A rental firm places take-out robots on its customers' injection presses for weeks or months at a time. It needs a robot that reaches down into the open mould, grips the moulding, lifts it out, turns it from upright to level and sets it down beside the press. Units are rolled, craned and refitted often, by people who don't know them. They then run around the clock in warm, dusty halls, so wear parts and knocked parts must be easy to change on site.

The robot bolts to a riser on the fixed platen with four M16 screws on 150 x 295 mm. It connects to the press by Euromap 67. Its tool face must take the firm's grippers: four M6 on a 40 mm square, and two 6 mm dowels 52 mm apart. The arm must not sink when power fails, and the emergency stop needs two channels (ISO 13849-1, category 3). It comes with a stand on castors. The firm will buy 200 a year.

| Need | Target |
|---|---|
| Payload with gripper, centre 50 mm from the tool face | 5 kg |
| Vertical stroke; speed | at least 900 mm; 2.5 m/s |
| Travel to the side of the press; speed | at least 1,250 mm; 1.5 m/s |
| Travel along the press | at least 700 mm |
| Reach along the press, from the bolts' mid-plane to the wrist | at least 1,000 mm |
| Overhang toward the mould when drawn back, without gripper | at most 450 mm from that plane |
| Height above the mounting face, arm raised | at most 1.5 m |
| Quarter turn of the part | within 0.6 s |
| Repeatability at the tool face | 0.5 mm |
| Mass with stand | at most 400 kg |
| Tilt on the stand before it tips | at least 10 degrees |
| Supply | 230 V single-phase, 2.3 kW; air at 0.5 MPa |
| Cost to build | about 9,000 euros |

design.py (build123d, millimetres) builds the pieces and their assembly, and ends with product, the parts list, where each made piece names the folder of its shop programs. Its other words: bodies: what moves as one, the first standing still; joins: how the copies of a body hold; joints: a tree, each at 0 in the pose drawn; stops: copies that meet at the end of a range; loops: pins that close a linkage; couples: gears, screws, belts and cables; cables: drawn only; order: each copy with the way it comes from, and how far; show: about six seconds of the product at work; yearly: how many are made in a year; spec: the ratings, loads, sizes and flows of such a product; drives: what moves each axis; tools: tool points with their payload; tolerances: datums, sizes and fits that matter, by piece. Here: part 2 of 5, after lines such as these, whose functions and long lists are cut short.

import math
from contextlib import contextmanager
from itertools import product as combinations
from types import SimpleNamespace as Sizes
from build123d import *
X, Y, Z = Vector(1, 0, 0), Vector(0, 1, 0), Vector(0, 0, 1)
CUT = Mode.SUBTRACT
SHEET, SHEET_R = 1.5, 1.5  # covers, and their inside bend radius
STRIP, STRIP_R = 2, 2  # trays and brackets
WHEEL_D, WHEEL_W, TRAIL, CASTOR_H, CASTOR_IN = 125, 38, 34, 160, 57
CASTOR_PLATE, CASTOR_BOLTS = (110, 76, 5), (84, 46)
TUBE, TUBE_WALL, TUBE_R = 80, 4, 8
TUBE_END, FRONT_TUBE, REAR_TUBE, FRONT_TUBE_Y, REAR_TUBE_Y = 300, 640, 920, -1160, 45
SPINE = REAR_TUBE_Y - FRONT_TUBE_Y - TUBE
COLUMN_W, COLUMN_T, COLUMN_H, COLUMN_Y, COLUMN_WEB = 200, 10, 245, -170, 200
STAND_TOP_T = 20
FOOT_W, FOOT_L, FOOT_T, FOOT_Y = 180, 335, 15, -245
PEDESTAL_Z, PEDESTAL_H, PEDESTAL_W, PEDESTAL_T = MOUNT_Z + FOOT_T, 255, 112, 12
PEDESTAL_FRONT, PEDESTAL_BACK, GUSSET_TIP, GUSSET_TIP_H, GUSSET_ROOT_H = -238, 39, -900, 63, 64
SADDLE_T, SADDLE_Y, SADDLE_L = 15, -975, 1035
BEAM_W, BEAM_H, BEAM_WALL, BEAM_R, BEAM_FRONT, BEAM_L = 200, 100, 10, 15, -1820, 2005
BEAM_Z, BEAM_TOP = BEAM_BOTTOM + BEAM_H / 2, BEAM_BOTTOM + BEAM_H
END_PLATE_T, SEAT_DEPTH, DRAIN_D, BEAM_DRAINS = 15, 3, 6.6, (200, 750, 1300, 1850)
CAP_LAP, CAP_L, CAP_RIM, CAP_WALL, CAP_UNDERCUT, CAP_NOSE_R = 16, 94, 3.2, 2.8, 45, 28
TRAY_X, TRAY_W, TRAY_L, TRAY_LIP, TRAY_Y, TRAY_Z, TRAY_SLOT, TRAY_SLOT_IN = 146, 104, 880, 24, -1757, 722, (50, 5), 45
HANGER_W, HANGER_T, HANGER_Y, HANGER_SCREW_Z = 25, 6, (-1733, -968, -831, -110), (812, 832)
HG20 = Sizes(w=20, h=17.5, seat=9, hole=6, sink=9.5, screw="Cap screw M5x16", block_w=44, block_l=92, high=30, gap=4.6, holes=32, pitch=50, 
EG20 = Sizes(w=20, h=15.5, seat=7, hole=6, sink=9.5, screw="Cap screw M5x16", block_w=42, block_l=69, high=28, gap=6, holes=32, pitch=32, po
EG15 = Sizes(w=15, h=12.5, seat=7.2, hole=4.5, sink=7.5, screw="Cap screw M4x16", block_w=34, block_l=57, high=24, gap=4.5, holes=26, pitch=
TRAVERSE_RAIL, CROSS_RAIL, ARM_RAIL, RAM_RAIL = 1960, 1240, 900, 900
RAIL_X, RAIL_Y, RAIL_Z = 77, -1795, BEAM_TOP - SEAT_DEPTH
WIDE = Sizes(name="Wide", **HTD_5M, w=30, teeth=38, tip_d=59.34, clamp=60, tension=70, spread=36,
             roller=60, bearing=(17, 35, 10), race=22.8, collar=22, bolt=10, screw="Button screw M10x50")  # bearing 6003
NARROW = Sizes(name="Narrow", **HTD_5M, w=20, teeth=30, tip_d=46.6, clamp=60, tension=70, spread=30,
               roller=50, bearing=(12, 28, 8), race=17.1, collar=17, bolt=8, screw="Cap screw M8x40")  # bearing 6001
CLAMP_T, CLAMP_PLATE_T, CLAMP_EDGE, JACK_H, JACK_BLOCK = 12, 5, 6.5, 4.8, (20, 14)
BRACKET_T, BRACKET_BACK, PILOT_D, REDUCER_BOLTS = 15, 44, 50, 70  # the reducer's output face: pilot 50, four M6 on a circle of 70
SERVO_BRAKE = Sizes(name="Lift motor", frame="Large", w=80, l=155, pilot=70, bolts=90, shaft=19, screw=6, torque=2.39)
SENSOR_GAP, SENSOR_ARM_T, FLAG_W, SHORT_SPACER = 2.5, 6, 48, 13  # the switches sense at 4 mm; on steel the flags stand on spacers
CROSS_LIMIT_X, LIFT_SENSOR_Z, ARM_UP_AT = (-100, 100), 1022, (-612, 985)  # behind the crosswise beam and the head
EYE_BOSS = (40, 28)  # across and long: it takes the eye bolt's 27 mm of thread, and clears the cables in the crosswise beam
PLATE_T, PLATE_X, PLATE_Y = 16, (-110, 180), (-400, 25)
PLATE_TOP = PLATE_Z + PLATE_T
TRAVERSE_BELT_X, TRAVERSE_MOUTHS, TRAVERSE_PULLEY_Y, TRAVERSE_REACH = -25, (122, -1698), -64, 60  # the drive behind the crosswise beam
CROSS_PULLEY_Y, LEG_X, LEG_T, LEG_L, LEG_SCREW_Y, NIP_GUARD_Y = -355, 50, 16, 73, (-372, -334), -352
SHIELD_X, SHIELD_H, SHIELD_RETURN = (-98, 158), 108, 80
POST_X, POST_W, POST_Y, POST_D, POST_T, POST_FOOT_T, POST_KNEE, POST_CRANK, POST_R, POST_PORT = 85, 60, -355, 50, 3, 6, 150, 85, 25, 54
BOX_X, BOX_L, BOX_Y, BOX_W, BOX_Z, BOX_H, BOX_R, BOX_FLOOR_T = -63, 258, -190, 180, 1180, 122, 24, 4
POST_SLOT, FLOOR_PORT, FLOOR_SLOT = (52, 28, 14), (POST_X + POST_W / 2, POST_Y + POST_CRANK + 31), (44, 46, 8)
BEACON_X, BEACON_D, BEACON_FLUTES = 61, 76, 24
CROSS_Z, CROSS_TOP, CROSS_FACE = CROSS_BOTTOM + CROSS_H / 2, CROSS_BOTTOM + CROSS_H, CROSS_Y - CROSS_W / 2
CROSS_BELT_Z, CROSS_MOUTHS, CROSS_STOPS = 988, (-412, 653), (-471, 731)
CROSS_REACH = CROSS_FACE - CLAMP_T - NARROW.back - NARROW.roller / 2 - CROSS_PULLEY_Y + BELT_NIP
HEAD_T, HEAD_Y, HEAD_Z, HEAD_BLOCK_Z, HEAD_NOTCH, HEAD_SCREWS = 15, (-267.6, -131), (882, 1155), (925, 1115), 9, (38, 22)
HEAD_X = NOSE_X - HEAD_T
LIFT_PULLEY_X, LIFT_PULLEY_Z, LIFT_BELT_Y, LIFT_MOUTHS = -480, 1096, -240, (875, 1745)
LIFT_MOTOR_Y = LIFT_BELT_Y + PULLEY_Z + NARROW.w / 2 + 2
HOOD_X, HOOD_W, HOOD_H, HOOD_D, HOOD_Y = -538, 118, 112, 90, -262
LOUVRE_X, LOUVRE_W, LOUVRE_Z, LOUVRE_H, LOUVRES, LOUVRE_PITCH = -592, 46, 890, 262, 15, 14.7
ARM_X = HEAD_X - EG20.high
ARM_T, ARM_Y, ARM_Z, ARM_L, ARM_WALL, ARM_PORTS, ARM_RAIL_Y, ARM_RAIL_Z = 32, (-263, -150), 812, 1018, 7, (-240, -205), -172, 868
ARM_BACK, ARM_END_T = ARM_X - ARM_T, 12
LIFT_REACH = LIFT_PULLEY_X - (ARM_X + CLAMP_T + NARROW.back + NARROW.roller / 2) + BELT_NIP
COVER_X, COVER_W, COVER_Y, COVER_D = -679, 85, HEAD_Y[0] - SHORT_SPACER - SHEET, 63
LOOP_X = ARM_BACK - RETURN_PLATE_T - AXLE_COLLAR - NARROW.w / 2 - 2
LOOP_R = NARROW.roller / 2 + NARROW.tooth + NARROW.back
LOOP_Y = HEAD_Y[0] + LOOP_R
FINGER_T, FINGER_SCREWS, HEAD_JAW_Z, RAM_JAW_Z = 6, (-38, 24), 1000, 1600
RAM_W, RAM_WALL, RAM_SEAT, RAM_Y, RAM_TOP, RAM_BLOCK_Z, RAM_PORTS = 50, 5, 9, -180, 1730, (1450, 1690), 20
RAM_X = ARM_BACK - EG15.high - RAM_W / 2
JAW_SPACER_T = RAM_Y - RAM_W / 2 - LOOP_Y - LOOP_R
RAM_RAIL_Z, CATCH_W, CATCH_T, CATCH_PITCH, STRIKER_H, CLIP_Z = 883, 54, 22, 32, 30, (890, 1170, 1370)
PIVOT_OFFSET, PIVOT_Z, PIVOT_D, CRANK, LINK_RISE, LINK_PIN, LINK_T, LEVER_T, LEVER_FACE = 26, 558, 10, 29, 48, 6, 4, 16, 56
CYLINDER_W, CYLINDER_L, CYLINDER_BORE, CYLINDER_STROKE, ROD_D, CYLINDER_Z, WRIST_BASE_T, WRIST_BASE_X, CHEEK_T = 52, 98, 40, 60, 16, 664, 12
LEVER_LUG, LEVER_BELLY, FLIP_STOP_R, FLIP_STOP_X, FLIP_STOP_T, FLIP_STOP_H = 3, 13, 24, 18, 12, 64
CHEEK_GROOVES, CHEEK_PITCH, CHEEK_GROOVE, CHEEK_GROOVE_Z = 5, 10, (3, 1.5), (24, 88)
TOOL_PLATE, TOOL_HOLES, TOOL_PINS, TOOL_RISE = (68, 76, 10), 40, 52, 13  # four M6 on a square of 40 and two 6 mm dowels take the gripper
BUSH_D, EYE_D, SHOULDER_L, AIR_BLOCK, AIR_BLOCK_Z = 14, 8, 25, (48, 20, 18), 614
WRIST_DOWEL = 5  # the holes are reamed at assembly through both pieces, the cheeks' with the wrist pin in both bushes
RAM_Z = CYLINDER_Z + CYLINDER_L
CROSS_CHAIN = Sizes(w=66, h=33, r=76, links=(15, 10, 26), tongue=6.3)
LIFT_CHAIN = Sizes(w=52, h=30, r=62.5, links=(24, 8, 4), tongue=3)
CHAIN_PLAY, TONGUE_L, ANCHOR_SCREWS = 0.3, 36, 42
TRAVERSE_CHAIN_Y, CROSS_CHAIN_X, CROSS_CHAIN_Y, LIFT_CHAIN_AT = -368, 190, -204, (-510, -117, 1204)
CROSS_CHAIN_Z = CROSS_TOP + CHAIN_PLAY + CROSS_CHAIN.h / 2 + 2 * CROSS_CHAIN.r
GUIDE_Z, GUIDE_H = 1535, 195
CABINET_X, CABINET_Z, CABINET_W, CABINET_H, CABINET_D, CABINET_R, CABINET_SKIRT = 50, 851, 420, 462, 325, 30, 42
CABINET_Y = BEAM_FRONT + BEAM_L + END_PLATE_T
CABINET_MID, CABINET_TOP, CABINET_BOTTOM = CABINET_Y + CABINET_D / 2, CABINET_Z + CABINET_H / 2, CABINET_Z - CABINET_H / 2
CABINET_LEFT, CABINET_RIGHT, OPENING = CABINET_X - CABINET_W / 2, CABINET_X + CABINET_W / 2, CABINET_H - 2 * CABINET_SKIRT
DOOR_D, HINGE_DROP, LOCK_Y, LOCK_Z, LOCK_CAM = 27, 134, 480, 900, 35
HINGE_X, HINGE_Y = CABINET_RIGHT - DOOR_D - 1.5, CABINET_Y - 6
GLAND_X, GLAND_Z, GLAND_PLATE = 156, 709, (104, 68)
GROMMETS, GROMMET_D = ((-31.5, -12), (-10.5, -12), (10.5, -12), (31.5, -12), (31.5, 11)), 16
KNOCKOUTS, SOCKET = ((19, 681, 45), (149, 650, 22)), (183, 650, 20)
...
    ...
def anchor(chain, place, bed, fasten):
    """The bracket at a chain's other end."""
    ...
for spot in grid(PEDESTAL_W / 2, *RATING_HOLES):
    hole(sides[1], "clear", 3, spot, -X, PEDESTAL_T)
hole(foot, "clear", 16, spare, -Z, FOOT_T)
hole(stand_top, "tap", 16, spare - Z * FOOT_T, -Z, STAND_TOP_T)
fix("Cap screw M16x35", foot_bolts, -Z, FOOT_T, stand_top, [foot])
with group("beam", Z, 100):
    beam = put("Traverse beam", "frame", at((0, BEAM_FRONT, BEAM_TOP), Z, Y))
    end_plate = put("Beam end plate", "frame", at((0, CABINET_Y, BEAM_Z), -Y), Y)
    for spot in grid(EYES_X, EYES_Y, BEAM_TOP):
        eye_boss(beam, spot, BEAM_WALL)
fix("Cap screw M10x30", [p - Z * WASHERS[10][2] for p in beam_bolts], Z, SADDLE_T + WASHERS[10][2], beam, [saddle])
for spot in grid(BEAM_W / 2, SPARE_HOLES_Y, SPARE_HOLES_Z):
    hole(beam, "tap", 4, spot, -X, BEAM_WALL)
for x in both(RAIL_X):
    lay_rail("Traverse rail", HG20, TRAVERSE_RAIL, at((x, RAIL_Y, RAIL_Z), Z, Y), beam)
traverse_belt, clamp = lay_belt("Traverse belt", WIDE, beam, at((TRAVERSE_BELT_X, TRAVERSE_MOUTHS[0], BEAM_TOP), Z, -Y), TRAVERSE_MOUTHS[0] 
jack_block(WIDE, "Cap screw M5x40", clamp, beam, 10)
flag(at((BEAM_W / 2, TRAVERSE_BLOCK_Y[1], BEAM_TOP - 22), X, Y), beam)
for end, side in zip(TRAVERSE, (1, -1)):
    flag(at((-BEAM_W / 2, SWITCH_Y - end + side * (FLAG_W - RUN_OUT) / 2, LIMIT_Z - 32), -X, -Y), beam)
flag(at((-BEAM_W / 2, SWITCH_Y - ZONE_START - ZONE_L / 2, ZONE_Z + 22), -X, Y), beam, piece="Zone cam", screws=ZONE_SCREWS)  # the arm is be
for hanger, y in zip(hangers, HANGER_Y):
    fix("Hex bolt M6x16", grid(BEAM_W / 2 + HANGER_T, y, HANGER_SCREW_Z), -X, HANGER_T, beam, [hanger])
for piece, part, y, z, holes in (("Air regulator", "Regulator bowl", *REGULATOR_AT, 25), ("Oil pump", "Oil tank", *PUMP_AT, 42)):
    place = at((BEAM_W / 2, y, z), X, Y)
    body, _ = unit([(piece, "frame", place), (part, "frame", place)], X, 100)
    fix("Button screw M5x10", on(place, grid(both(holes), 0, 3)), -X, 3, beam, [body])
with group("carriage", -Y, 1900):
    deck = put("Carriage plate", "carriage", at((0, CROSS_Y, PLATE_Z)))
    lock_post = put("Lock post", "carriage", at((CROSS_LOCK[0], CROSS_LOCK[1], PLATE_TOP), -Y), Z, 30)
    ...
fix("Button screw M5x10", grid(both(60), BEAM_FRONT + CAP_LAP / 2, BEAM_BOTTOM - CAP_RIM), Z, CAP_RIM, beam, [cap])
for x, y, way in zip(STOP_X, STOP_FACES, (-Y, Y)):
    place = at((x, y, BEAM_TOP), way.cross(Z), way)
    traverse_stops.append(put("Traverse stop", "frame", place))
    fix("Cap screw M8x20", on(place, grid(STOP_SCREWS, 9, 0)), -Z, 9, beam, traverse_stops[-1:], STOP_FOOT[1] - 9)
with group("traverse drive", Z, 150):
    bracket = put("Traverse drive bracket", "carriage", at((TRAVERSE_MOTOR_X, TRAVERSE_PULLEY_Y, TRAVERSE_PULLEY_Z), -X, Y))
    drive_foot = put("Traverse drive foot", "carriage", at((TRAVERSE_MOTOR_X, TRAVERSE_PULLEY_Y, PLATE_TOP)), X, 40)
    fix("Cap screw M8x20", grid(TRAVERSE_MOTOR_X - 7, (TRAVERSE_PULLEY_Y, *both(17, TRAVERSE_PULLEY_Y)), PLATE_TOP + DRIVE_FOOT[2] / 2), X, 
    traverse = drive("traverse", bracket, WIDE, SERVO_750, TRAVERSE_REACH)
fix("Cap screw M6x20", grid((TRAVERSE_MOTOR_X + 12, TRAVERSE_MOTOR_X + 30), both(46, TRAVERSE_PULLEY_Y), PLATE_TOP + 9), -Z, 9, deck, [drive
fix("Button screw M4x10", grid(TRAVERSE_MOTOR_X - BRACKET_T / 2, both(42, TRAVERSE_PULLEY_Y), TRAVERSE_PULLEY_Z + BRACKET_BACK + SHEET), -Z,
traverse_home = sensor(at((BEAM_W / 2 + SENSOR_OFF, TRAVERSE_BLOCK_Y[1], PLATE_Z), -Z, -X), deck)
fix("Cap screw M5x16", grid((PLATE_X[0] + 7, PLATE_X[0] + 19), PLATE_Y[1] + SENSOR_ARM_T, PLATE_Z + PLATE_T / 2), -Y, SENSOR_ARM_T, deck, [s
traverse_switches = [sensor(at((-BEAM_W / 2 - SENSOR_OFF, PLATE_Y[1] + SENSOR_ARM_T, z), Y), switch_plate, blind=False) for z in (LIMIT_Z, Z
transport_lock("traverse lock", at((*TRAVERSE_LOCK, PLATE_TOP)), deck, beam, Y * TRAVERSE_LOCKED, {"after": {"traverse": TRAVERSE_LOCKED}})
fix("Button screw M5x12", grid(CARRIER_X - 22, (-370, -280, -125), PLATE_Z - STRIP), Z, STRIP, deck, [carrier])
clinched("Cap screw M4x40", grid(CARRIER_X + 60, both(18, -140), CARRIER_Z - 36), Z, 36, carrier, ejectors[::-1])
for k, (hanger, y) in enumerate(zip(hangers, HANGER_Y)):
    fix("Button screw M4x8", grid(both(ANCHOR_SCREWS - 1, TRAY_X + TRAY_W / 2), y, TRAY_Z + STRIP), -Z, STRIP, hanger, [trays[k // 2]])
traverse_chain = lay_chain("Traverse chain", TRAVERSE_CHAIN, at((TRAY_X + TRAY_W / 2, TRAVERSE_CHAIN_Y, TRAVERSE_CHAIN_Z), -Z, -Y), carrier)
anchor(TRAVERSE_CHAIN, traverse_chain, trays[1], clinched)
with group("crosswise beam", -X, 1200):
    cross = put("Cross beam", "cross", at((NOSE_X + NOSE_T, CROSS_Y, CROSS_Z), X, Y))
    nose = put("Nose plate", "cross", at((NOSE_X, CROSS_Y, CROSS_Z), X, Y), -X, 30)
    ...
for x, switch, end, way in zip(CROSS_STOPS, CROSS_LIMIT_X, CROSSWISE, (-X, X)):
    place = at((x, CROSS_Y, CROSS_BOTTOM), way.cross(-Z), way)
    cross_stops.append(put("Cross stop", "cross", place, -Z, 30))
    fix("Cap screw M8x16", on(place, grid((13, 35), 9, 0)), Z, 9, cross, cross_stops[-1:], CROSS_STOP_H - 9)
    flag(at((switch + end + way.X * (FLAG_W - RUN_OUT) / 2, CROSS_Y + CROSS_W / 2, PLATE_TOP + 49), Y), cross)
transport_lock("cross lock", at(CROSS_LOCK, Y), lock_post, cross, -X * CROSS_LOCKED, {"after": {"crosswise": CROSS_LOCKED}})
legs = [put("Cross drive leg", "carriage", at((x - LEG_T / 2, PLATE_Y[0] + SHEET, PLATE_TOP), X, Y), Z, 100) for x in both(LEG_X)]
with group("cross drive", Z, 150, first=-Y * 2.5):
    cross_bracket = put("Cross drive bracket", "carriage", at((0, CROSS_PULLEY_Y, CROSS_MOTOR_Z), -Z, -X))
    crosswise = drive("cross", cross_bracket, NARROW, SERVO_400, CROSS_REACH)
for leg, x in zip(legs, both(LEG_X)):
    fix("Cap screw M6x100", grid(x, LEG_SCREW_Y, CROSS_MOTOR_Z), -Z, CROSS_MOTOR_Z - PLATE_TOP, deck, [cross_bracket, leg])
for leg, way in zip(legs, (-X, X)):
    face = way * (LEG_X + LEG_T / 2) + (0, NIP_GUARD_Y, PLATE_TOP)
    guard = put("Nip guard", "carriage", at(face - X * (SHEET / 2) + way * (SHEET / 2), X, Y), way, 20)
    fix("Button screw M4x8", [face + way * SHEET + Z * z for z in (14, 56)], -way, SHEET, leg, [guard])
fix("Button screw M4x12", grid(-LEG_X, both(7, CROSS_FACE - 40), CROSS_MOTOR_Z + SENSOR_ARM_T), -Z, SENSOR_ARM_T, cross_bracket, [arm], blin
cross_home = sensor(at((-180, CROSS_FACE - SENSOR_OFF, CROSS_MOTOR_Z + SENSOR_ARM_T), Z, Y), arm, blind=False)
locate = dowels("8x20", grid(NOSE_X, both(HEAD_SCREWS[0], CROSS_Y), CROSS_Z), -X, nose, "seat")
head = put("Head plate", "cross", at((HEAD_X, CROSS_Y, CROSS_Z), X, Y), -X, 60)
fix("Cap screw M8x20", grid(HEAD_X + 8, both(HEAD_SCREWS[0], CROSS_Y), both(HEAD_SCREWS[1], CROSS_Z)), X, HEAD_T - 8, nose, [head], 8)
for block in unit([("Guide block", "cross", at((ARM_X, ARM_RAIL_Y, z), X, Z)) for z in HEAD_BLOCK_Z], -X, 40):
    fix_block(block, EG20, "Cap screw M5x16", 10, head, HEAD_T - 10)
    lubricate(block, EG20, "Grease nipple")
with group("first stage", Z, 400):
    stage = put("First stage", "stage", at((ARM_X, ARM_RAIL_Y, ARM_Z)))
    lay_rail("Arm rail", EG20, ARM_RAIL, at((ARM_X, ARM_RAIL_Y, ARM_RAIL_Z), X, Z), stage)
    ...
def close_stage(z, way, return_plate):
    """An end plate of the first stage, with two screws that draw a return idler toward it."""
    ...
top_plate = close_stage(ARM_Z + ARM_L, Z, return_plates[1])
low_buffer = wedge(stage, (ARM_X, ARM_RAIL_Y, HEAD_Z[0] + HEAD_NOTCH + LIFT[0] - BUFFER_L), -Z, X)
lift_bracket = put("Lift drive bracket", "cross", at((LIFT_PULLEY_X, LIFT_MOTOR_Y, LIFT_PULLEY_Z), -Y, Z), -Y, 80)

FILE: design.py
fix("Cap screw M6x20", grid(HEAD_X + HEAD_T / 2, LIFT_MOTOR_Y - 9, (CROSS_TOP + 8, *both(12, LIFT_PULLEY_Z))), Y, 9, head, [lift_bracket], BRACKET_T - 9, blind=True)
lift = drive("lift", lift_bracket, NARROW, SERVO_BRAKE, LIFT_REACH, plugs=-90)
lift_belt, clamp = lay_belt("Lift belt", NARROW, stage, at((ARM_X, LIFT_BELT_Y, LIFT_MOUTHS[0]), X, Z), LIFT_MOUTHS[1] - LIFT_MOUTHS[0])
jack(NARROW, "Cap screw M5x35", clamp, top_plate, ARM_Z + ARM_L + ARM_END_T - LIFT_MOUTHS[1] - NARROW.tension)
wrap("Lift belt wrap", lift)
lift_limit = sensor(at((HEAD_X, ARM_Y[1] + STRIP + SENSOR_GAP, LIFT_SENSOR_Z), -X, -Y), head)
up_arm = put("Arm-up bracket", "cross", at((HEAD_X + HEAD_T / 2, HEAD_Y[1], ARM_UP_AT[1]), Y), Y, 20)
fix("Button screw M4x12", grid(HEAD_X + HEAD_T / 2, HEAD_Y[1] + SENSOR_ARM_T, both(7, ARM_UP_AT[1])), -Y, SENSOR_ARM_T, head, [up_arm], blind=True)
arm_up = sensor(at((ARM_UP_AT[0], HEAD_Y[1] + SENSOR_ARM_T, ARM_UP_AT[1]), Y, -X), up_arm, blind=False)  # it looks at a flag on the second stage

# ---- Second stage with the wrist: screwed to its blocks through its far wall. One run of the doubling belt is clamped to it, the other to the head
jaw_columns = clamp_columns(NARROW.clamp)
pivot = at((RAM_X + PIVOT_OFFSET, RAM_Y, PIVOT_Z), -Y)
crank_pin, eye_pin = pivot * Pos(-CRANK, CRANK, 0), pivot * Pos(-PIVOT_OFFSET, CRANK + LINK_RISE, 0)


def through_ram(copy, rows):
    """Screws whose heads pass the second stage's far wall, and bear on the near one."""
    for spot in grid(RAM_X - RAM_W / 2, both(EG15.holes / 2, RAM_Y), rows):
        hole(ram, "plain", 7.5, spot, X, RAM_SEAT)
        fix("Cap screw M4x14", [spot + X * (RAM_W - RAM_SEAT)], X, RAM_SEAT, copy, [ram], path=[-X * (RAM_W + 10)], blind=copy == striker)


with group("second stage", -X, 150):
    ram = put("Second stage", "ram", at((RAM_X, RAM_Y, RAM_Z)))
    striker = put("Striker", "ram", at((RAM_X + RAM_W / 2, RAM_Y, STRIKER_Z)), X, 30)
    through_ram(striker, both(8, STRIKER_Z + STRIKER_H / 2))
    cylinder, piston = unit([("Flip cylinder", "ram", at((RAM_X, RAM_Y, CYLINDER_Z))), ("Flip piston", "piston", at((RAM_X, RAM_Y, CYLINDER_Z)))], -Z, 40)
    base = put("Wrist base", "ram", at((RAM_X, RAM_Y, CYLINDER_Z - WRIST_BASE_T)), -Z, 40)
    fix("Cap screw M5x120", grid(both(RAM_PORTS, RAM_X), both(RAM_PORTS, RAM_Y), CYLINDER_Z - WRIST_BASE_T), Z, WRIST_BASE_T + CYLINDER_L, ram, [base, cylinder], blind=True)
    with group("rod eye", -Z, 30):
        eye = put("Rod eye", "piston", at((RAM_X, RAM_Y, eye_pin.position.Z)))
        join("press", put("Link bush", "piston", eye_pin, -Y, 20), eye)
    hole(eye, "blind", 8, Vector(RAM_X, RAM_Y, CYLINDER_Z - 2), -Z, 10)
    with group("lever", -Z, 60):
        lever = put("Wrist lever", "flip", pivot)
        join("press", put("Link bush", "flip", crank_pin, -Y, 20), lever)
    slant = Rot(0, 0, math.degrees(math.atan2(LINK_RISE, CRANK - PIVOT_OFFSET)))
    for z, way in ((SHOULDER_L / 2 - LINK_T, -Y), (-SHOULDER_L / 2, Y)):
        put("Wrist link", "link", crank_pin * slant * Pos(0, 0, z), way, 15)
    unit([("Shoulder screw", "link", p * Pos(0, 0, SHOULDER_L / 2)) for p in (crank_pin, eye_pin)], -Y, 40)
    unit([("Lock nut M5", "link", along(p.position + Y * (SHOULDER_L / 2), Y)) for p in (crank_pin, eye_pin)], Y, 15)
    flip_stop = put("Flip stop", "ram", at(point(pivot, FLIP_STOP_X, 0, 0), X, Y), X, 30)
    for way in (-Y, Y):
        inner = RAM_Y + way.Y * CYLINDER_W / 2
        locate = dowels(f"{WRIST_DOWEL}x16", grid((RAM_X, RAM_X + 40), inner, CYLINDER_Z - WRIST_BASE_T / 2), way, base)  # these put both bushes in line
        with group(f"{'front' if way == -Y else 'rear'} cheek", way, 40):
            cheek = put("Wrist cheek", "ram", pivot * Pos(0, 0, CYLINDER_W / 2 if way == -Y else -CYLINDER_W / 2 - CHEEK_T))
            join("press", put("Wrist bush", "ram", along(pivot.position + way * (CYLINDER_W / 2), way), -way, 15), cheek)
        locate(cheek)
        fix("Cap screw M5x16", grid((RAM_X - 10, RAM_X + 30), inner + way.Y * CHEEK_T, CYLINDER_Z - WRIST_BASE_T / 2), -way, CHEEK_T, base, [cheek], blind=True)
        fix("Cap screw M5x16", grid(RAM_X + PIVOT_OFFSET + FLIP_STOP_X + FLIP_STOP_T / 2, inner + way.Y * CHEEK_T, both(12, PIVOT_Z)), -way, CHEEK_T, flip_stop, [cheek], blind=True)
    flip_screws = []
    for length, tip, z in ((35, LEVER_LUG, FLIP_STOP_R), (25, LEVER_BELLY, -FLIP_STOP_R)):  # these set the tool face upright and level, each within 2 degrees
        seat = point(pivot, FLIP_STOP_X + FLIP_STOP_T, z, 0)
        hole(flip_stop, "tap", 8, seat, -X, FLIP_STOP_T)
        flip_screws.append(put(f"Set screw M8x{length}", "ram", along(point(pivot, tip + length, z, 0), X), X, 40))
        put("Nut M8", "ram", along(seat, X), X, 15)
    air_block = at((RAM_X, RAM_Y + CYLINDER_W / 2 + CHEEK_T, AIR_BLOCK_Z), Y, X)
    fix("Cap screw M4x25", on(air_block, grid(both(CHEEK_PITCH / 2), 0, AIR_BLOCK[2])), -Y, AIR_BLOCK[2], cheek, [put("Tool air block", "ram", air_block, Y, 20)])
    join("press", put("Wrist pin", "flip", pivot, -Y, 80), lever)
    locate = dowels(f"{WRIST_DOWEL}x16", on(pivot, grid(-LEVER_FACE, both(19, TOOL_RISE), 0)), -X, lever)
    tool_plate = put("Tool plate", "flip", at(point(pivot, -LEVER_FACE, TOOL_RISE, 0), -X, -Y), -X, 30)
    locate(tool_plate)
    fix("Cap screw M6x16", on(pivot, grid(-LEVER_FACE - 4, both(8, TOOL_RISE), 0)), X, 4, lever, [tool_plate], TOOL_PLATE[2] - 4, blind=True)
    for spot in on(place_of(tool_plate), grid(both(TOOL_PINS / 2), 0, TOOL_PLATE[2])):
        hole(tool_plate, "seat", 6, spot, X, TOOL_PLATE[2])
    for spot in on(place_of(tool_plate), grid(both(TOOL_HOLES / 2), both(TOOL_HOLES / 2), TOOL_PLATE[2])):
        hole(tool_plate, "tap", 6, spot, X, TOOL_PLATE[2])
for block, z in zip(ram_blocks, RAM_BLOCK_Z):
    through_ram(block, both(EG15.pitch / 2, z))
bottom_plate = close_stage(ARM_Z - ARM_END_T, -Z, return_plates[0])
for piece, z in (("Arm-up flag", ARM_UP_AT[1]), *(("Tube holder", z) for z in CLIP_Z)):
    place = at((RAM_X - RAM_W / 2, RAM_Y, z))
    fix("Button screw M4x8", on(place, grid(-STRIP, 9, both(7))), X, STRIP, ram, [put(piece, "ram", place, Y, 45)])
spacer = put("Jaw spacer", "ram", at((LOOP_X, RAM_Y - RAM_W / 2, RAM_JAW_Z), -Y), -X, 80)
place = at((LOOP_X, LOOP_Y + LOOP_R - NARROW.back - CLAMP_T, RAM_JAW_Z - NARROW.clamp / 2), Y, Z)
ram_jaw = put("Narrow clamp", "ram", place, -X, 80)
outer_row, inner_row = clamp_rows(NARROW)
fix("Cap screw M5x25", on(place, grid(jaw_columns, outer_row, 0)), Y, CLAMP_T + NARROW.back + JAW_SPACER_T, ram, [ram_jaw, spacer])
fix("Cap screw M5x20", on(place, grid(jaw_columns, inner_row, 0)), Y, CLAMP_T + NARROW.back, spacer, [ram_jaw])
finger = put("Belt finger", "cross", at((HEAD_X + HEAD_T / 2, HEAD_Y[0], HEAD_JAW_Z), -Y), -Y, 30)
fix("Button screw M6x16", grid(HEAD_X + HEAD_T / 2, HEAD_Y[0] - FINGER_T, [HEAD_JAW_Z + z for z in FINGER_SCREWS]), Y, FINGER_T, head, [finger], blind=True)
place = at((LOOP_X, HEAD_Y[0] + NARROW.back + CLAMP_T, HEAD_JAW_Z - NARROW.clamp / 2), -Y, Z)
head_jaw = put("Head jaw", "cross", place, -X, 80)
fix("Button screw M5x16", on(place, grid(jaw_columns, clamp_rows(NARROW), CLAMP_T + NARROW.back + FINGER_T)), Y, FINGER_T + NARROW.back, head_jaw, [finger])

# ---- The arm's chain and covers
guide = put("Chain guide", "ram", at((RAM_X, RAM_Y + RAM_W / 2, GUIDE_Z)), Y, 100)
fix("Button screw M5x8", grid(both(8, RAM_X), RAM_Y + RAM_W / 2 + STRIP, (GUIDE_Z + 25, GUIDE_Z + 110)), -Y, STRIP, ram, [guide])
lift_chain = at(LIFT_CHAIN_AT, -X, Z)
place = lift_chain * Pos(chain_joints(LIFT_CHAIN)[-1][0] - CHAIN_PLAY, 0, 2 * LIFT_CHAIN.r + LIFT_CHAIN.h / 2 + CHAIN_PLAY + LIFT_CHAIN.tongue) * Rot(0, 180, 0)
chain_end = put("Lift chain end", "ram", place, X, 40)
clinched("Cap screw M4x8", on(place, grid(TONGUE_L / 2, both(LIFT_CHAIN.w / 4), 3)), -X, 3, guide, [chain_end])
angle = put("Chain angle", "cross", at((HEAD_X, LIFT_CHAIN_AT[1], HEAD_Z[1]), -Y), Z, 30)
fix("Button screw M4x10", grid(HEAD_X + HEAD_T / 2, (HEAD_Y[1] - 20, HEAD_Y[1] - 7), HEAD_Z[1] + STRIP), -Z, STRIP, head, [angle], blind=True)
lay_chain("Lift chain", LIFT_CHAIN, lift_chain, angle)
with group("hood", -Y, 120):
    hood = put("Pulley hood", "cross", at((LIFT_PULLEY_X, HOOD_Y, LIFT_PULLEY_Z), -Y))
    back = Vector(HEAD_X + HEAD_T / 2, HOOD_Y + SHEET, LIFT_PULLEY_Z)  # a tab carries the louvre plate's upper screw
    hole(hood, "seat", CLINCH_SHANK[0], back, -Y, SHEET)
    join("press", put("Clinch nut M4", "cross", along(back, Y), Y, 5), hood)
fix("Button screw M4x10", grid(both(35, LIFT_PULLEY_X), LIFT_MOTOR_Y - BRACKET_T / 2, CROSS_TOP + HOOD_H), -Z, SHEET, lift_bracket, [hood], blind=True)
louvre_seats = [Vector(HEAD_X + HEAD_T / 2, COVER_Y, z) for z in (948, LIFT_PULLEY_Z)]
for piece, seat in zip(("Short spacer", "Long spacer"), louvre_seats):
    put(piece, "cross", at(seat + Y * SHEET, Y), -Y, 60)
louvre = put("Louvre plate", "cross", at((LOUVRE_X, COVER_Y + SHEET, LOUVRE_Z), -Y), -Y, 30)
fix("Button screw M4x25", louvre_seats[:1], Y, HEAD_Y[0] - COVER_Y, head, [louvre], blind=True)
hole(louvre, "clear", 4, louvre_seats[1], Y, SHEET)
put("Button screw M4x25", "cross", along(louvre_seats[1], -Y), -Y, 30)
cover = put("Arm cover", "stage", at((COVER_X, COVER_Y, ARM_Z - ARM_END_T)), -Y, 100)
for plate in (top_plate, bottom_plate):
    fix("Button screw M4x10", grid(both(23, COVER_X + COVER_W / 2), COVER_Y, place_of(plate).position.Z + ARM_END_T / 2), Y, SHEET, plate, [cover], blind=True)

# ---- Post and top box: TIG welded
with group("post", Z, 300):
    post_foot = put("Post foot", "carriage", at((POST_X, POST_Y, PLATE_TOP)))
    post_z = PLATE_TOP + POST_FOOT_T
    strips = [put(piece, "carriage", at((POST_X + POST_T, POST_Y, post_z), X, Y), way) for piece, way in (("Post front", -Y), ("Post back", Y))]
    cheeks = [put("Post side", "carriage", at((x, POST_Y, post_z), X, Y), way, 30) for x, way in ((POST_X, -X), (POST_X + POST_W - POST_T, X))]
    floor = put("Box floor", "carriage", at((BOX_X, BOX_Y, BOX_Z), X, Y), Z, 30)
for cheek in cheeks:
    join("weld", cheek, post_foot, floor, *strips)
for cheek, x, way in zip(cheeks, (POST_X, POST_X + POST_W), (-X, X)):
    join("press", put("Port grommet", "carriage", at((x, POST_Y + POST_D / 2, post_z + POST_PORT), way, Z), way, 10), cheek)
join("press", put("Floor grommet", "carriage", at((*FLOOR_PORT, BOX_Z + BOX_FLOOR_T), Z, Y), Z, 10), floor)
floor_earth = earth_stud(floor, Vector(BOX_X + 133, BOX_Y - 64, BOX_Z), Z, BOX_FLOOR_T)
fix("Cap screw M6x20", [Vector(POST_X + x, POST_Y + y, post_z) for x, y in ((74, -17), (74, 57), (27, -17), (-12, 40))], -Z, POST_FOOT_T, deck, [post_foot])
shield = put("Carriage cover", "carriage", at((SHIELD_X[0], PLATE_Y[0], PLATE_TOP + 1)), -Y, 120)
for leg, x in zip(legs, both(LEG_X)):
    fix("Button screw M4x10", [Vector(x, PLATE_Y[0], PLATE_TOP + 11)], Y, SHEET, leg, [shield], blind=True)
io_board = at((BOX_X + 65, BOX_Y, BOX_Z + BOARD_STANDOFF))
spots = grid(both(IO_BOARD[0] / 2 - BOARD_EDGE), both(IO_BOARD[1] / 2 - BOARD_EDGE), 0)
posts = standoffs("M3x10", floor, on(io_board * Pos(0, 0, -BOARD_STANDOFF), spots), Z)
on_standoffs("Button screw M3x6", posts, on(io_board * Pos(0, 0, BOARD_T), spots), -Z, BOARD_T, put("IO board", "carriage", io_board, Z, 40))
valves = at((BOX_X + 185, BOX_Y + 52, BOX_Z + BOX_FLOOR_T))
fix("Cap screw M4x20", on(valves, grid(both(54), 0, 16)), -Z, 16, floor, [put("Valve island", "carriage", valves, Z, 80)])
cross_chain = lay_chain("Cross chain", CROSS_CHAIN, at((CROSS_CHAIN_X, CROSS_CHAIN_Y, CROSS_CHAIN_Z), -Z), floor, "Cap screw M4x12")
anchor(CROSS_CHAIN, cross_chain, cross, fix)
with group("box cover", Z, 150):
    lid = put("Box cover", "carriage", at((BOX_X, BOX_Y, BOX_Z), X, Y))
    lid_end = put("Box end", "carriage", at((BOX_X, BOX_Y, BOX_Z), X, Y), -X, 20)
    join("weld", lid, lid_end, put("Box chain end", "carriage", at((BOX_X + BOX_L - SHEET, BOX_Y, BOX_Z), X, Y), X, 20))
    lid_earth = earth_stud(lid_end, Vector(BOX_X, BOX_Y - 64, BOX_Z + 60), X, SHEET)
    beacon = at((BEACON_X, BOX_Y, BOX_Z + BOX_H))
    beacon_base, _ = unit([("Beacon base", "carriage", beacon), ("Beacon lens", "carriage", beacon)], Z, 20)
    fix("Button screw M4x10", on(beacon, grid(both(25), 0, -SHEET)), Z, SHEET, beacon_base, [lid])
for way in (Y, -Y):
    fix("Button screw M4x6", grid((BOX_X + 26, BOX_X + BOX_L - 26), BOX_Y - way.Y * BOX_W / 2, BOX_Z + 16), way, SHEET, floor, [lid])

# ---- Cabinet: TIG welded, and screwed to the beam's end from inside
with group("cabinet", Y, 100):
    wall = put("Cabinet front", "frame", at((CABINET_X, CABINET_Y + FRONT_T, CABINET_Z), -Y))
    bottom = put("Cabinet bottom", "frame", at((CABINET_X, CABINET_MID, CABINET_BOTTOM), -Y), -Z, 60)
    side = put("Cabinet side", "frame", at((CABINET_LEFT, CABINET_MID, CABINET_Z), X, Y), -X, 30)
    rear = put("Cabinet rear", "frame", at((CABINET_X, CABINET_Y + CABINET_D, CABINET_Z), -Y), Y, 30)
    roof = put("Cabinet top", "frame", at((CABINET_X, CABINET_MID, CABINET_TOP), -Y, -X), Z, 60)
for copy in (wall, rear):
    join("weld", copy, bottom, side, roof)
cabinet_bolts = grid(both(70), CABINET_Y + FRONT_T, both(25, BEAM_Z))
unit([("Washer M8", "frame", at(p, Y)) for p in cabinet_bolts], Y, 10)
fix("Cap screw M8x20", [p + Y * WASHERS[8][2] for p in cabinet_bolts], -Y, FRONT_T + WASHERS[8][2], end_plate, [wall])
wall_earth = earth_stud(wall, Vector(CABINET_RIGHT - 90, CABINET_Y, EARTH_Z), Y, FRONT_T)
through_door = X * CABINET_W
for x in FAN_X:
    fan = at((x, CABINET_MID, CABINET_BOTTOM + SHEET))
    copies = [put("Fan guard", "frame", fan * Pos(0, 0, -SHEET - 6), -Z, 20), bottom, put("Fan", "frame", fan, **moves(Z * 50, through_door))]
    fix("Button screw M4x40", on(fan, grid(both(FAN_HOLES / 2), both(FAN_HOLES / 2), -SHEET - 6)), Z, FAN_T + SHEET + 6, None, copies)
cord_gland = at((CORD_AT[0], CABINET_Y + CABINET_D, CORD_AT[1]), Y)
hole(rear, "plain", 16.2, cord_gland.position, -Y, SHEET)
put("Cord gland", "frame", cord_gland, Y, 15)
put("Gland nut", "frame", at(cord_gland.position - Y * SHEET, -Y), **moves(-Y * 20, through_door))
panel = at((CABINET_LEFT + BACK_STANDOFF, CABINET_MID, CABINET_Z), X, Y)
panel_spots = grid(both(BACK_PLATE[0] / 2 - 10), both(BACK_PLATE[1] / 2 - 10), 0)
panel_posts = standoffs("M5x12", side, on(panel * Pos(0, 0, -BACK_STANDOFF), panel_spots), X)
GEAR = {"Servo drive": (48, 150, 150), "Controller": (54, 150, 130), "Mains filter": (36, 100, 50), "Brake resistor": (40, 189, 20)}  # wide, high, deep
MODULES = {"Circuit breaker": (36, 82, 70), "Contactor": (45, 76, 86), "Power supply": (40, 90, 100), "Safety relay": (45, 99, 114)}
DIN_L, DIN_AT = 250, (0, 112)  # top-hat rail 35 x 7.5, EN 60715
with group("gear plate", X, 450):
    back_plate = put("Back plate", "frame", panel)
    panel_earth = earth_stud(back_plate, point(panel, 118, 30, 0), X, PANEL_T)
    gear = {}
    for name, piece, u in (("traverse", "Servo drive", -112), ("cross", "Servo drive", -54), ("lift", "Servo drive", 4), ("controller", "Controller", 65), ("filter", "Mains filter", 118)):
        gear[name] = piece, panel * Pos(u, -78, PANEL_T)  # 10 apart, and 60 under the rail's modules
        fix("Cap screw M4x8", on(gear[name][1], grid(0, both(GEAR[piece][1] / 2 + 7), 3)), -X, 3, back_plate, [put(piece, "frame", gear[name][1], X, 30)])
    din = put("DIN rail", "frame", panel * Pos(*DIN_AT, PANEL_T), X, 20)
    fix("Button screw M4x6", on(place_of(din), grid((*both(DIN_L / 2 - 8), 0), 0, 1)), -X, 1, back_plate, [din])
    for name, piece, u in (("breaker", "Circuit breaker", -104), ("contactor 1", "Contactor", -60), ("contactor 2", "Contactor", -12), ("supply", "Power supply", 42), ("safety", "Safety relay", 96)):
        gear[name] = piece, place_of(din) * Pos(u, 0, 7.5)
        join("clamp", put(piece, "frame", gear[name][1], Y, DIN_L + 10), din)
on_standoffs("Button screw M5x10", panel_posts, on(panel * Pos(0, 0, PANEL_T), panel_spots), -X, PANEL_T, back_plate)


def on_rear_wall(piece, z, spots, size, screw, t, turn=0):
    """Gear on standoffs in the cabinet's rear wall."""
    wall_place = at((REAR_GEAR_X, CABINET_BACK, z), -Y) * Rot(0, 0, turn)
    place, posts = wall_place * Pos(0, 0, thread_of(" " + size)[1]), standoffs(size, rear, on(wall_place, spots), -Y)
    copy = put(piece, "frame", place, **moves(-Y * 5, through_door))
    on_standoffs(screw, posts, on(place * Pos(0, 0, t), spots), Y, t, copy, **moves(-Y * 45, through_door))
    return copy


main_switch = at((MAIN_SWITCH_AT[0], CABINET_BACK, MAIN_SWITCH_AT[1]), Y)
hole(rear, "plain", 12, main_switch.position, -Y, SHEET)
isolator = put("Main switch", "frame", main_switch, **moves(-Y * 5, through_door))
fix("Button screw M4x12", on(main_switch, grid(both(18), both(18), 4)), -Y, 4 + SHEET, isolator, [put("Main switch handle", "frame", main_switch, Y, 30), rear])
resistor = on_rear_wall("Brake resistor", RESISTOR_Z, grid(0, both(GEAR["Brake resistor"][1] / 2 + 7), 0), "M5x12", "Button screw M5x10", 3, 90)  # by itself, where the fans' air leaves
gear["resistor"] = "Brake resistor", place_of(resistor)
terminal_rail = on_rear_wall("Terminal rail", STRIP_Z, grid(both(TERMINAL_RAIL / 2 - 8), 0, 0), "M5x12", "Button screw M5x10", 1)
terminal_strip = place_of(terminal_rail) * Pos(0, 0, 7.5)
join("clamp", put("Terminal strip", "frame", terminal_strip, X, 260), terminal_rail)
relay_board = place_of(on_rear_wall("Relay board", RELAY_Z, grid(both(RELAY_BOARD[0] / 2 - BOARD_EDGE), both(RELAY_BOARD[1] / 2 - BOARD_EDGE), 0), "M3x10", "Button screw M3x6", BOARD_T))
gland = at((GLAND_X, CABINET_Y, GLAND_Z), -Y)
gland_plate = put("Gland plate", "frame", gland, -Y, 20)
gland_screws = on(gland, grid(both(GLAND_PLATE[0] / 2 - 5), (0, *both(GLAND_PLATE[1] / 2 - 6)), STRIP))
fix("Button screw M4x6", gland_screws, Y, STRIP, wall, [gland_plate])
unit([("Grommet", "frame", gland * Pos(x, y, 0)) for x, y in GROMMETS], -Y, 15)
socket = at((SOCKET[0], CABINET_Y, SOCKET[1]), -Y)
fix("Button screw M3x8", on(socket, grid(both(11), both(11), 0)), Y, FRONT_T, put("Pendant socket", "frame", socket * Pos(0, 0, -FRONT_T), **moves(Y * 30, Z * 40, through_door)), [wall])
tie_bar = at((GLAND_X, CABINET_Y + FRONT_T, GLAND_Z - TIE_BAR[2]), X, Y)  # the cables are strapped to it, so that no pull reaches their terminals
fix("Button screw M4x6", on(tie_bar, grid(STRIP, -13, both(GLAND_PLATE[0] / 2 + 6))), -Y, STRIP, wall, [put("Tie bar", "frame", tie_bar, **moves(Y * 5, through_door))])
for seat in gland_screws:  # room for the tips of the gland plate's lowest screws
    if seat.Z < tie_bar.position.Z:
        hole("Tie bar-1", "clear", 4, seat + Y * (STRIP + FRONT_T), Y, STRIP)
stop_box, reset_box, press_plug = at((-38, 357, CABINET_TOP), Z, Y), at((-108, 235, CABINET_TOP)), at((-98, 468, CABINET_TOP), Z, Y)
box, _ = unit([("Stop box", "frame", stop_box), ("Stop button", "frame", stop_box)], Z, 30)
fix("Button screw M4x10", on(stop_box, grid(both(70), 0, -SHEET)), Z, SHEET, box, [roof], path=[-Z * 56, through_door])
for piece, place, reach in (("Reset box", reset_box, 14), ("Press plug", press_plug, 30)):
    fix("Button screw M4x10", on(place, grid(both(reach), 0, -SHEET)), Z, SHEET, put(piece, "frame", place, Z, 30), [roof], path=[-Z * 56, through_door])
lock = at((CABINET_RIGHT, LOCK_Y, LOCK_Z), X, Y)
with group("door", X, 60, first=-Y * 5):
    door = put("Door", "door", at((CABINET_RIGHT, CABINET_MID, CABINET_Z)))
    door_earth = earth_stud(door, Vector(CABINET_RIGHT - 14, CABINET_Y, EARTH_Z), Y, SHEET)
    handle = put("Door lock", "door", lock, X, 40)
    fix("Button screw M4x8", on(lock, grid(0, (-35, -80), -SHEET)), X, SHEET, handle, [door])
    cam = put("Lock cam", "latch", lock, -X, 50)
    hinges = [unit([("Hinge leaf", "frame", place), ("Hinge door leaf", "door", place)], -Y, 20) for place in map(at, grid(HINGE_X, HINGE_Y, both(HINGE_DROP, CABINET_Z)))]
    for _, leaf in hinges:
        fix("Button screw M4x12", on(place_of(leaf), grid(13, 1, both(13))), Y, 5 + SHEET, None, [leaf, door])
for leaf, _ in hinges:
    fix("Button screw M4x10", on(place_of(leaf), grid(-13, 1, both(13))), Y, 5, wall, [leaf])


# ================================================================ Features that the pieces share


def span(x0, x1, y0, y1, mode=Mode.ADD, r=0):
    with Locations(((x0 + x1) / 2, (y0 + y1) / 2)):
        RectangleRounded(x1 - x0, y1 - y0, r, mode=mode) if r else Rectangle(x1 - x0, y1 - y0, mode=mode)


def block(x0, x1, y0, y1, z0, z1, mode=Mode.ADD):
    with Locations(((x0 + x1) / 2, (y0 + y1) / 2, (z0 + z1) / 2)):
        Box(x1 - x0, y1 - y0, z1 - z0, mode=mode)


def rod(d, start, end, mode=Mode.ADD, through=(0, 0, 0), way=Z):
    """A cylinder on the line through a point, from start to end along it."""
    with Locations(along(Vector(through) + way * ((start + end) / 2), way)):
        Cylinder(d / 2, abs(end - start), mode=mode)


def outline(*corners):
    """A face through corners (x, y) or (x, y, radius)."""
    points, ends = [Vector(c[0], c[1]) for c in corners], []
    for k, (here, corner) in enumerate(zip(points, corners)):
        a, b = (points[k - 1] - here).normalized(), (points[(k + 1) % len(points)] - here).normalized()
        r, half = corner[2] if len(corner) > 2 else 0, math.radians(a.get_angle(b)) / 2
        ends.append((here + a * (r / math.tan(half)), here + (a + b).normalized() * (r / math.sin(half) - r) if r else None, here + b * (r / math.tan(half))))
    edges = []
    for (start, middle, end), following in zip(ends, ends[1:] + ends[:1]):
        if middle is not None:
            edges.append(Edge.make_three_point_arc(start, middle, end))
        if (following[0] - end).length > 1e-6:
            edges.append(Edge.make_line(end, following[0]))
    face = Face(Wire(edges) if any(len(c) > 2 for c in corners) else Wire.make_polygon(points))
    return face if face.normal_at().Z > 0 else -face


def folded(line, t, r):
    """The section of a sheet t thick that is bent along a middle line, with inside radius r."""
    points = [Vector(*p) for p in line]
    ways = [(b - a).normalized() for a, b in zip(points, points[1:])]
    sides = []
    for side in (1, -1):
        corners = []
        for k, here in enumerate(points):
            before, after = ways[max(k - 1, 0)], ways[min(k, len(ways) - 1)]
            turn, mitre = before.cross(after).Z, Z.cross(before + after) / (1 + before.dot(after))
            corner = here + mitre * (side * t / 2)
            corners.append((corner.X, corner.Y, 0 if abs(turn) < 1e-9 else r if turn * side > 0 else r + t))
        sides.append(corners)
    return outline(*sides[0], *sides[1][::-1])


def turned(*profile):
    """A half section (radius, height) about z."""
    return Plane.XZ * outline(*profile)


def hole_profile(kind, d, depth, bought):
    """(radius, depth) down the wall of a screw's hole. Threads stand at their major diameter."""
    if kind in ("plain", "seat"):
        return [(d / 2, 0), (d / 2, depth)]
    if kind == "socket":
        return [(d / 2, 0), (d / 2, depth), (0, depth + d / 2 / math.tan(math.radians(59)))]
    pitch, clearance, counterbore = METRIC[d][:3]
    if kind in ("clear", "sink"):
        r = (clearance if kind == "clear" else counterbore) / 2
        return [(r, 0), (r, depth + (kind == "sink"))]
    if bought or kind == "tap":
        return [(d / 2, 0), (d / 2, depth + (1 if bought else 8))]
    thread, core = depth + 1.5 * pitch + 0.5, (d - pitch) / 2
    return [(d / 2, 0), (d / 2, thread), (core, thread), (core, thread + 2 * pitch), (0, thread + 2 * pitch + core / math.tan(math.radians(59)))]


def screw_holes(piece, bought=False):
    """Cuts the clearance holes, counterbores and tapped holes that the layout gives that piece."""
    tools = []
    for (kind, d, mouth, way), depth in HOLES.get(piece, {}).items():
        wall = hole_profile(kind, d, depth, bought)
        section = Plane.XZ * Face(Wire.make_polygon([(0, 0), *wall, *([(0, wall[-1][1])] if wall[-1][0] else [])]))
        tools.append(along(mouth, Vector(way)) * Solid.revolve(section, 360, Axis.Z))
    if tools:
        add(tools, mode=CUT)


def plate(piece, t, *corners):
    """A flat piece of that outline, with its screw holes."""
    with BuildPart() as part:
        extrude(outline(*corners), t, dir=Z)
        screw_holes(piece)
    return part.part


def oblong(x0, x1, y0, y1, r=0):
    return (x0, y0, r), (x1, y0, r), (x1, y1, r), (x0, y1, r)


def box_section(w, h, wall, r):
    return Face(outline(*oblong(*both(w / 2), *both(h / 2), r)).outer_wire(), [outline(*oblong(*both(w / 2 - wall), *both(h / 2 - wall), r - wall)).outer_wire()])


# ================================================================ Stand


def stand_tube(length):
    with BuildPart() as part:
        extrude(box_section(TUBE, TUBE, TUBE_WALL, TUBE_R), length, dir=Z)
    return part.part


def make_stand_spine():
    with BuildPart() as part:
        add(stand_tube(SPINE))
        rod(5, -TUBE, 0, CUT, (0, 0, SPINE / 2), -Y)  # vents the closed tube for welding
    return part.part


def make_stand_front_tube():
    return stand_tube(FRONT_TUBE)


def make_stand_rear_tube():
    return stand_tube(REAR_TUBE)


def make_column_web():
    return plate("Column web", COLUMN_T, *oblong(0, COLUMN_WEB, 0, COLUMN_H))


def make_column_front_flange():
    half = COLUMN_W / 2
    return plate("Column front flange", COLUMN_T, (-half, COLUMN_H), (-half, 25), (25 - half, 0), (half - 25, 0), (half, 25), (half, COLUMN_H))


def make_column_rear_flange():
    return plate("Column rear flange", COLUMN_T, *oblong(*both(COLUMN_W / 2), 0, COLUMN_H))


def make_stand_top_plate():
    return plate("Stand top plate", STAND_TOP_T, *oblong(*both(FOOT_W / 2), 0, FOOT_L, 6))


def make_castor_plate():
    with BuildPart() as part:
        extrude(outline(*oblong(*both(CASTOR_PLATE[0] / 2), *both(CASTOR_PLATE[1] / 2), 8)), CASTOR_PLATE[2], dir=-Z)
        rod(14, -18, -CASTOR_PLATE[2])
        rod(26, -22, -18)
        with GridLocations(*CASTOR_BOLTS, 2, 2):
            Hole(METRIC[8][1] / 2)
    return part.part


def castor_fork(brake):
    crown, axle_z, inside = CASTOR_H - 17.9, WHEEL_D / 2, WHEEL_W / 2 + 0.2
    with BuildPart() as part:
        revolve(turned((7.05, crown), (33, crown), (33, crown + 7), (29, crown + 12.8), (7.05, crown + 12.8)), Axis.Z)
        leg = outline((-30, crown + 4), (26, crown + 4), (TRAIL + 22, axle_z - 18, 16), (TRAIL - 22, axle_z - 14, 16))
        for y in (-inside, inside + 4):
            extrude(Plane.XZ.offset(-y) * leg, 4, dir=-Y)
        rod(12, -inside - 12, inside + 12, through=(TRAIL, 0, axle_z), way=Y)
        with BuildSketch(Plane.XZ):
            with Locations((TRAIL, axle_z)):
                RegularPolygon(9.5, 6, major_radius=False)
        extrude(amount=inside + 10, both=True)
        with BuildSketch(Plane.XZ):
            with Locations((TRAIL, axle_z)):
                Circle(12)
                Circle(6, mode=CUT)
        extrude(amount=inside, both=True, mode=CUT)
        if brake:  # its pedal is drawn as one with the fork
            extrude(Plane.XZ * outline((20, crown - 6), (88, crown - 6), (104, crown - 34), (96, crown - 36), (80, crown - 15), (20, crown - 15)), inside + 4, both=True)
    return part.part


def make_castor_fork():
    return castor_fork(False)


def make_castor_brake_fork():
    return castor_fork(True)


def make_castor_wheel():
    half = WHEEL_W / 2
    with BuildPart() as part:
        revolve(turned((6.05, -half), (WHEEL_D / 2, -half, 8), (WHEEL_D / 2, half, 8), (6.05, half)), Axis.Z)
        for z in (half - 9, -half):
            with BuildSketch(Plane.XY.offset(z)):
                Circle(42)
                Circle(27, mode=CUT)
                with PolarLocations(35, 6):
                    Rectangle(20, 8, mode=CUT)
            extrude(amount=9, mode=CUT)
    return part.part


# ================================================================ Pedestal, traverse beam and trays


def make_pedestal_foot():
    return plate("Pedestal foot", FOOT_T, *oblong(*both(FOOT_W / 2), 0, FOOT_L, 6))


def make_pedestal_back():
    return plate("Pedestal back", PEDESTAL_T, *oblong(*both(FOOT_W / 2 - 2), 0, PEDESTAL_H))


def make_pedestal_front():
    return plate("Pedestal front", PEDESTAL_T, *oblong(*both(PEDESTAL_W / 2 - PEDESTAL_T), 0, PEDESTAL_H))


def make_pedestal_side():
    front, tip = PEDESTAL_FRONT - PEDESTAL_BACK, GUSSET_TIP - PEDESTAL_BACK
    return plate("Pedestal side", PEDESTAL_T, (0, 0), (0, PEDESTAL_H), (tip, PEDESTAL_H), (tip, PEDESTAL_H - GUSSET_TIP_H, 10), (front, GUSSET_ROOT_H, 30), (front, 0))


def make_pedestal_saddle():
    return plate("Pedestal saddle", SADDLE_T, *oblong(*both(BEAM_W / 2), 0, SADDLE_L, 6))


def make_traverse_beam():
    with BuildPart() as part:
        extrude(Plane.YZ * Pos(0, -BEAM_H / 2) * box_section(BEAM_W, BEAM_H, BEAM_WALL, BEAM_R), BEAM_L, dir=X)
        shoulder = RAIL_X - HG20.w / 2  # the rails are pushed against these milled edges
        block(0, BEAM_L, shoulder, BEAM_W, -SEAT_DEPTH, 1, CUT)
        block(0, BEAM_L, -BEAM_W, -shoulder, -SEAT_DEPTH, 1, CUT)
        for x in BEAM_DRAINS:
            rod(DRAIN_D, -BEAM_H, 0, CUT, (x, 0, 0))  # these hold the beam on the mill, and drain it in the paint shop
        screw_holes("Traverse beam")
    return part.part


def make_beam_end_plate():
    return plate("Beam end plate", END_PLATE_T, *oblong(*both(BEAM_W / 2), *both(BEAM_H / 2), BEAM_R))


def make_eye_boss():
    with BuildPart() as part:
        rod(EYE_BOSS[0], -EYE_BOSS[1], 0)
        screw_holes("Eye boss")
    return part.part


def cap_solid(inset):
    """The end cap's outside, or its hollow; its walls have a degree of draft."""
    high, wide, slope, draft = BEAM_H / 2 + CAP_RIM - inset, BEAM_W / 2 + CAP_RIM - inset, CAP_UNDERCUT / (BEAM_H + 6), math.tan(math.radians(1))
    nose = inset * math.hypot(1, slope) + inset * slope - CAP_L
    chin = nose + 2 * high * slope
    with BuildPart() as part:
        extrude(outline((0, high), (nose, high + nose * draft, CAP_NOSE_R - inset), (chin, -high - chin * draft, 12 - inset), (0, -high)), wide, both=True)
        extrude(Plane.XZ * outline((0, wide), (nose, wide + nose * draft), (nose, -wide - nose * draft), (0, -wide)), high, both=True, mode=Mode.INTERSECT)
        fillet([e for e in part.edges() if e.bounding_box().size.Z < 2 and e.bounding_box().size.X > 0.1], 7 - inset)
    return part.part


def cap_skin():
    lean = Vector(CAP_UNDERCUT, -BEAM_H - 6).normalized()
    with BuildPart() as part:
        add(cap_solid(0))
        with BuildSketch(Plane(Vector(0.4 - CAP_L, BEAM_H / 2 + CAP_RIM) + lean * 72, x_dir=Z, z_dir=Z.cross(lean))):
            RectangleRounded(130, 42, 4)  # recess for the label
        extrude(amount=5, dir=-X, mode=CUT)
    return part.part


def make_end_cap():
    with BuildPart() as part:
        add(cap_skin())
        add(cap_solid(CAP_WALL), mode=CUT)
        screw_holes("End cap")
    return part.part


def make_tray_hanger():
    with BuildPart() as part:
        half = HANGER_T / 2
        extrude(folded([(half, HANGER_SCREW_Z[1] + 10 - TRAY_Z), (half, -half), (TRAY_X + TRAY_W - BEAM_W / 2 - 2, -half)], HANGER_T, HANGER_T), HANGER_W / 2, both=True)
        screw_holes("Tray hanger")
    return part.part


def make_chain_tray():
    side, foot = TRAY_W / 2 - STRIP / 2, STRIP + STRIP_R + 1
    with BuildPart() as part:
        extrude(Plane.YZ * folded([(-side, TRAY_LIP), (-side, STRIP / 2), (side, STRIP / 2), (side, TRAY_LIP)], STRIP, STRIP_R), TRAY_L, dir=X)
        for end, inward in ((0, 18), (TRAY_L, -18)):
            extrude(Plane.XZ * outline((end, foot), (end + inward, foot), (end + 2 * inward, TRAY_LIP), (end, TRAY_LIP)), TRAY_W, both=True, mode=CUT)
            with Locations(*grid(end, both(TRAY_W / 2), 0)):
                Box(2 * abs(inward), 2 * (foot - 1), 2 * foot, mode=CUT)
        with BuildSketch():
            with Locations((TRAY_SLOT_IN, 0), (TRAY_L - TRAY_SLOT_IN, 0)):
                SlotOverall(*TRAY_SLOT, rotation=90)
        extrude(amount=STRIP, mode=CUT)
        screw_holes("Chain tray")
    return part.part


def make_air_regulator():
    with BuildPart() as part:
        block(-32, 32, -30, 10, 0, 3)
        block(-20, 20, -87, -25, 3, 43)
        rod(32, -25, 10, through=(0, 0, 23), way=Y)
        rod(18, -30, 72, through=(0, -52, 23), way=X)  # G1/4 push-in fittings for 10 mm tube
        rod(14, 43, 50, through=(0, -52, 0))
        rod(42, 50, 72, through=(0, -52, 0))
        rod(37, 70, 72, CUT, (0, -52, 0))
        block(20, 62, -68, -36, 7, 39)  # the shut-off valve vents the robot, and takes a padlock
        rod(24, -36, -20, through=(44, 0, 23), way=Y)
        block(-12, 12, -84, -74, 43, 60)  # pressure switch
        screw_holes("Air regulator", bought=True)
    return part.part


def make_regulator_bowl():
    with BuildPart() as part:
        revolve(Plane((0, -87, 23), x_dir=X, z_dir=-Y) * turned((0, 0), (18, 0), (18, 55, 10), (4.5, 55), (4.5, 70), (0, 70)), Axis((0, 0, 23), Y))
    return part.part


def make_oil_pump():
    with BuildPart() as part:
        block(-50, 50, -16, 8, 0, 3)
        block(-45, 45, -16, -6, 3, 44)
        block(21, 45, -70, -16, 3, 44)
        block(0, 14, -6, 12, 18, 34)
        block(0, 70, 6, 12, 18, 34)
        rod(17, 62, 98, through=(0, 6, 26), way=X)
        screw_holes("Oil pump", bought=True)
    return part.part


def make_oil_tank():
    with BuildPart() as part:
        extrude(Plane.XZ.offset(16) * outline(*oblong(-45, 21, 3, 44, 6)), 54, dir=-Y)
    return part.part


# ================================================================ Guides, belts and drives


def rail(size, length):
    w, h = size.w / 2, size.h
    flank = [(w, 0), (w, h - 8), (w - 2, h - 6.5), (w - 2, h - 4.5), (w, h - 3), (w, h - 1), (w - 1, h)]
    with BuildPart() as part:
        extrude(Plane.YZ * outline(*flank, *[(-y, z) for y, z in flank[::-1]]), length, dir=X)
        with Locations(*grid(rail_holes(length), 0, h)):
            CounterBoreHole(size.hole / 2, size.sink / 2, h - size.seat)
    return part.part

def guide_block(piece, size):
    w, h, half = size.w / 2 + 0.03, size.h, size.block_w / 2
    flank = [(half, size.high), (half, size.gap), (w, size.gap), (w, h - 7.9), (w - 2, h - 6.4), (w - 2, h - 4.55), (w, h - 3.05), (w, h + 0.03)]
    with BuildPart() as part:
        extrude(Plane.YZ * outline(*flank, *[(-y, z) for y, z in flank[::-1]]), size.block_l / 2, both=True)
        for x in both(size.block_l / 2):  # the end caps with their wipers stand a little lower
            block(x - 10, x + 10, -half, half, size.high - 1, size.high, CUT)
        screw_holes(piece, bought=True)
    return part.part


def make_traverse_rail():
    return rail(HG20, TRAVERSE_RAIL)


def make_cross_rail():
    return rail(EG20, CROSS_RAIL)


def make_arm_rail():
    return rail(EG20, ARM_RAIL)


def make_ram_rail():
    return rail(EG15, RAM_RAIL)


def make_guide_block():
    return guide_block("Guide block", EG20)


def make_long_guide_block():
    return guide_block("Long guide block", HG20)


def make_small_guide_block():
    return guide_block("Small guide block", EG15)


def make_grease_elbow():
    with BuildPart() as part:
        rod(4, -5, 0)
        block(-4.5, 4.5, -4.5, 4.5, 0, 16)
        rod(7, 16, 22)
    return part.part


def make_grease_nipple():
    with BuildPart() as part:
        rod(4, -5, 0)
        block(-3.5, 3.5, -3.5, 3.5, 0, 9)
        rod(5, 0, 10, through=(0, 0, 5.5), way=Y)
    return part.part


def tooth_row(belt, middles, root, toward):
    """Corners along the toothed side of a straight belt."""
    foot, tip = belt.groove / 2 - 0.1, belt.groove * 0.3
    return [(x + dx, root + toward * dy) for x in middles for dx, dy in ((-foot, 0), (-tip, belt.tooth), (tip, belt.tooth), (foot, 0))]


def open_belt(belt, mouths):
    """The belt from clamp to clamp. The part that climbs over the drive pulley travels with the drive, and is drawn apart as its wrap"""
    start, end = -belt.clamp, abs(mouths[1] - mouths[0]) + belt.tension
    middles = [start + (k + 0.5) * belt.pitch for k in range(round((end - start) / belt.pitch))]
    with BuildPart() as part:
        extrude(Plane.XZ * outline((end, belt.back), (start, belt.back), (start, 0), *tooth_row(belt, middles, 0, -1), (end, 0)), belt.w / 2, both=True)
    return part.part


def belt_wrap(belt, reach):
    """The belt's back, from one idler over the pulley to the other; its teeth are left off"""
    roller, pulley = Vector(belt.spread, reach), Vector(0, 0.6)
    inner, outer = belt.tip_d / 2 + pulley.Y, belt.roller / 2 + belt.back + 0.05
    line = roller - pulley
    turn = math.atan2(line.Y, line.X) - math.acos((inner + outer) / line.length)
    leave, end = Vector(math.cos(turn), math.sin(turn)), Vector(-math.sin(math.radians(40)), math.cos(math.radians(40)))
    flip = lambda p: Vector(-p.X, p.Y)
    with BuildPart() as part:
        with BuildSketch():
            with BuildLine():
                for r, s in ((inner, outer), (inner + belt.back, outer - belt.back)):
                    ThreePointArc(pulley + leave * r, pulley - Y * r, flip(pulley + leave * r))
                    for side in (Vector, flip):
                        Line(side(pulley + leave * r), side(roller - leave * s))
                        ThreePointArc(side(roller - leave * s), side(roller + (end - leave).normalized() * s), side(roller + end * s))
                for side in (Vector, flip):
                    Line(side(roller + end * outer), side(roller + end * (outer - belt.back)))
            make_face()
        extrude(amount=belt.w)
    return part.part


def make_traverse_belt():
    return open_belt(WIDE, TRAVERSE_MOUTHS)


def make_cross_belt():
    return open_belt(NARROW, CROSS_MOUTHS)


def make_lift_belt():
    return open_belt(NARROW, LIFT_MOUTHS)


def make_traverse_belt_wrap():
    return belt_wrap(WIDE, TRAVERSE_REACH)


def make_cross_belt_wrap():
    return belt_wrap(NARROW, CROSS_REACH)


def make_lift_belt_wrap():
    return belt_wrap(NARROW, LIFT_REACH)
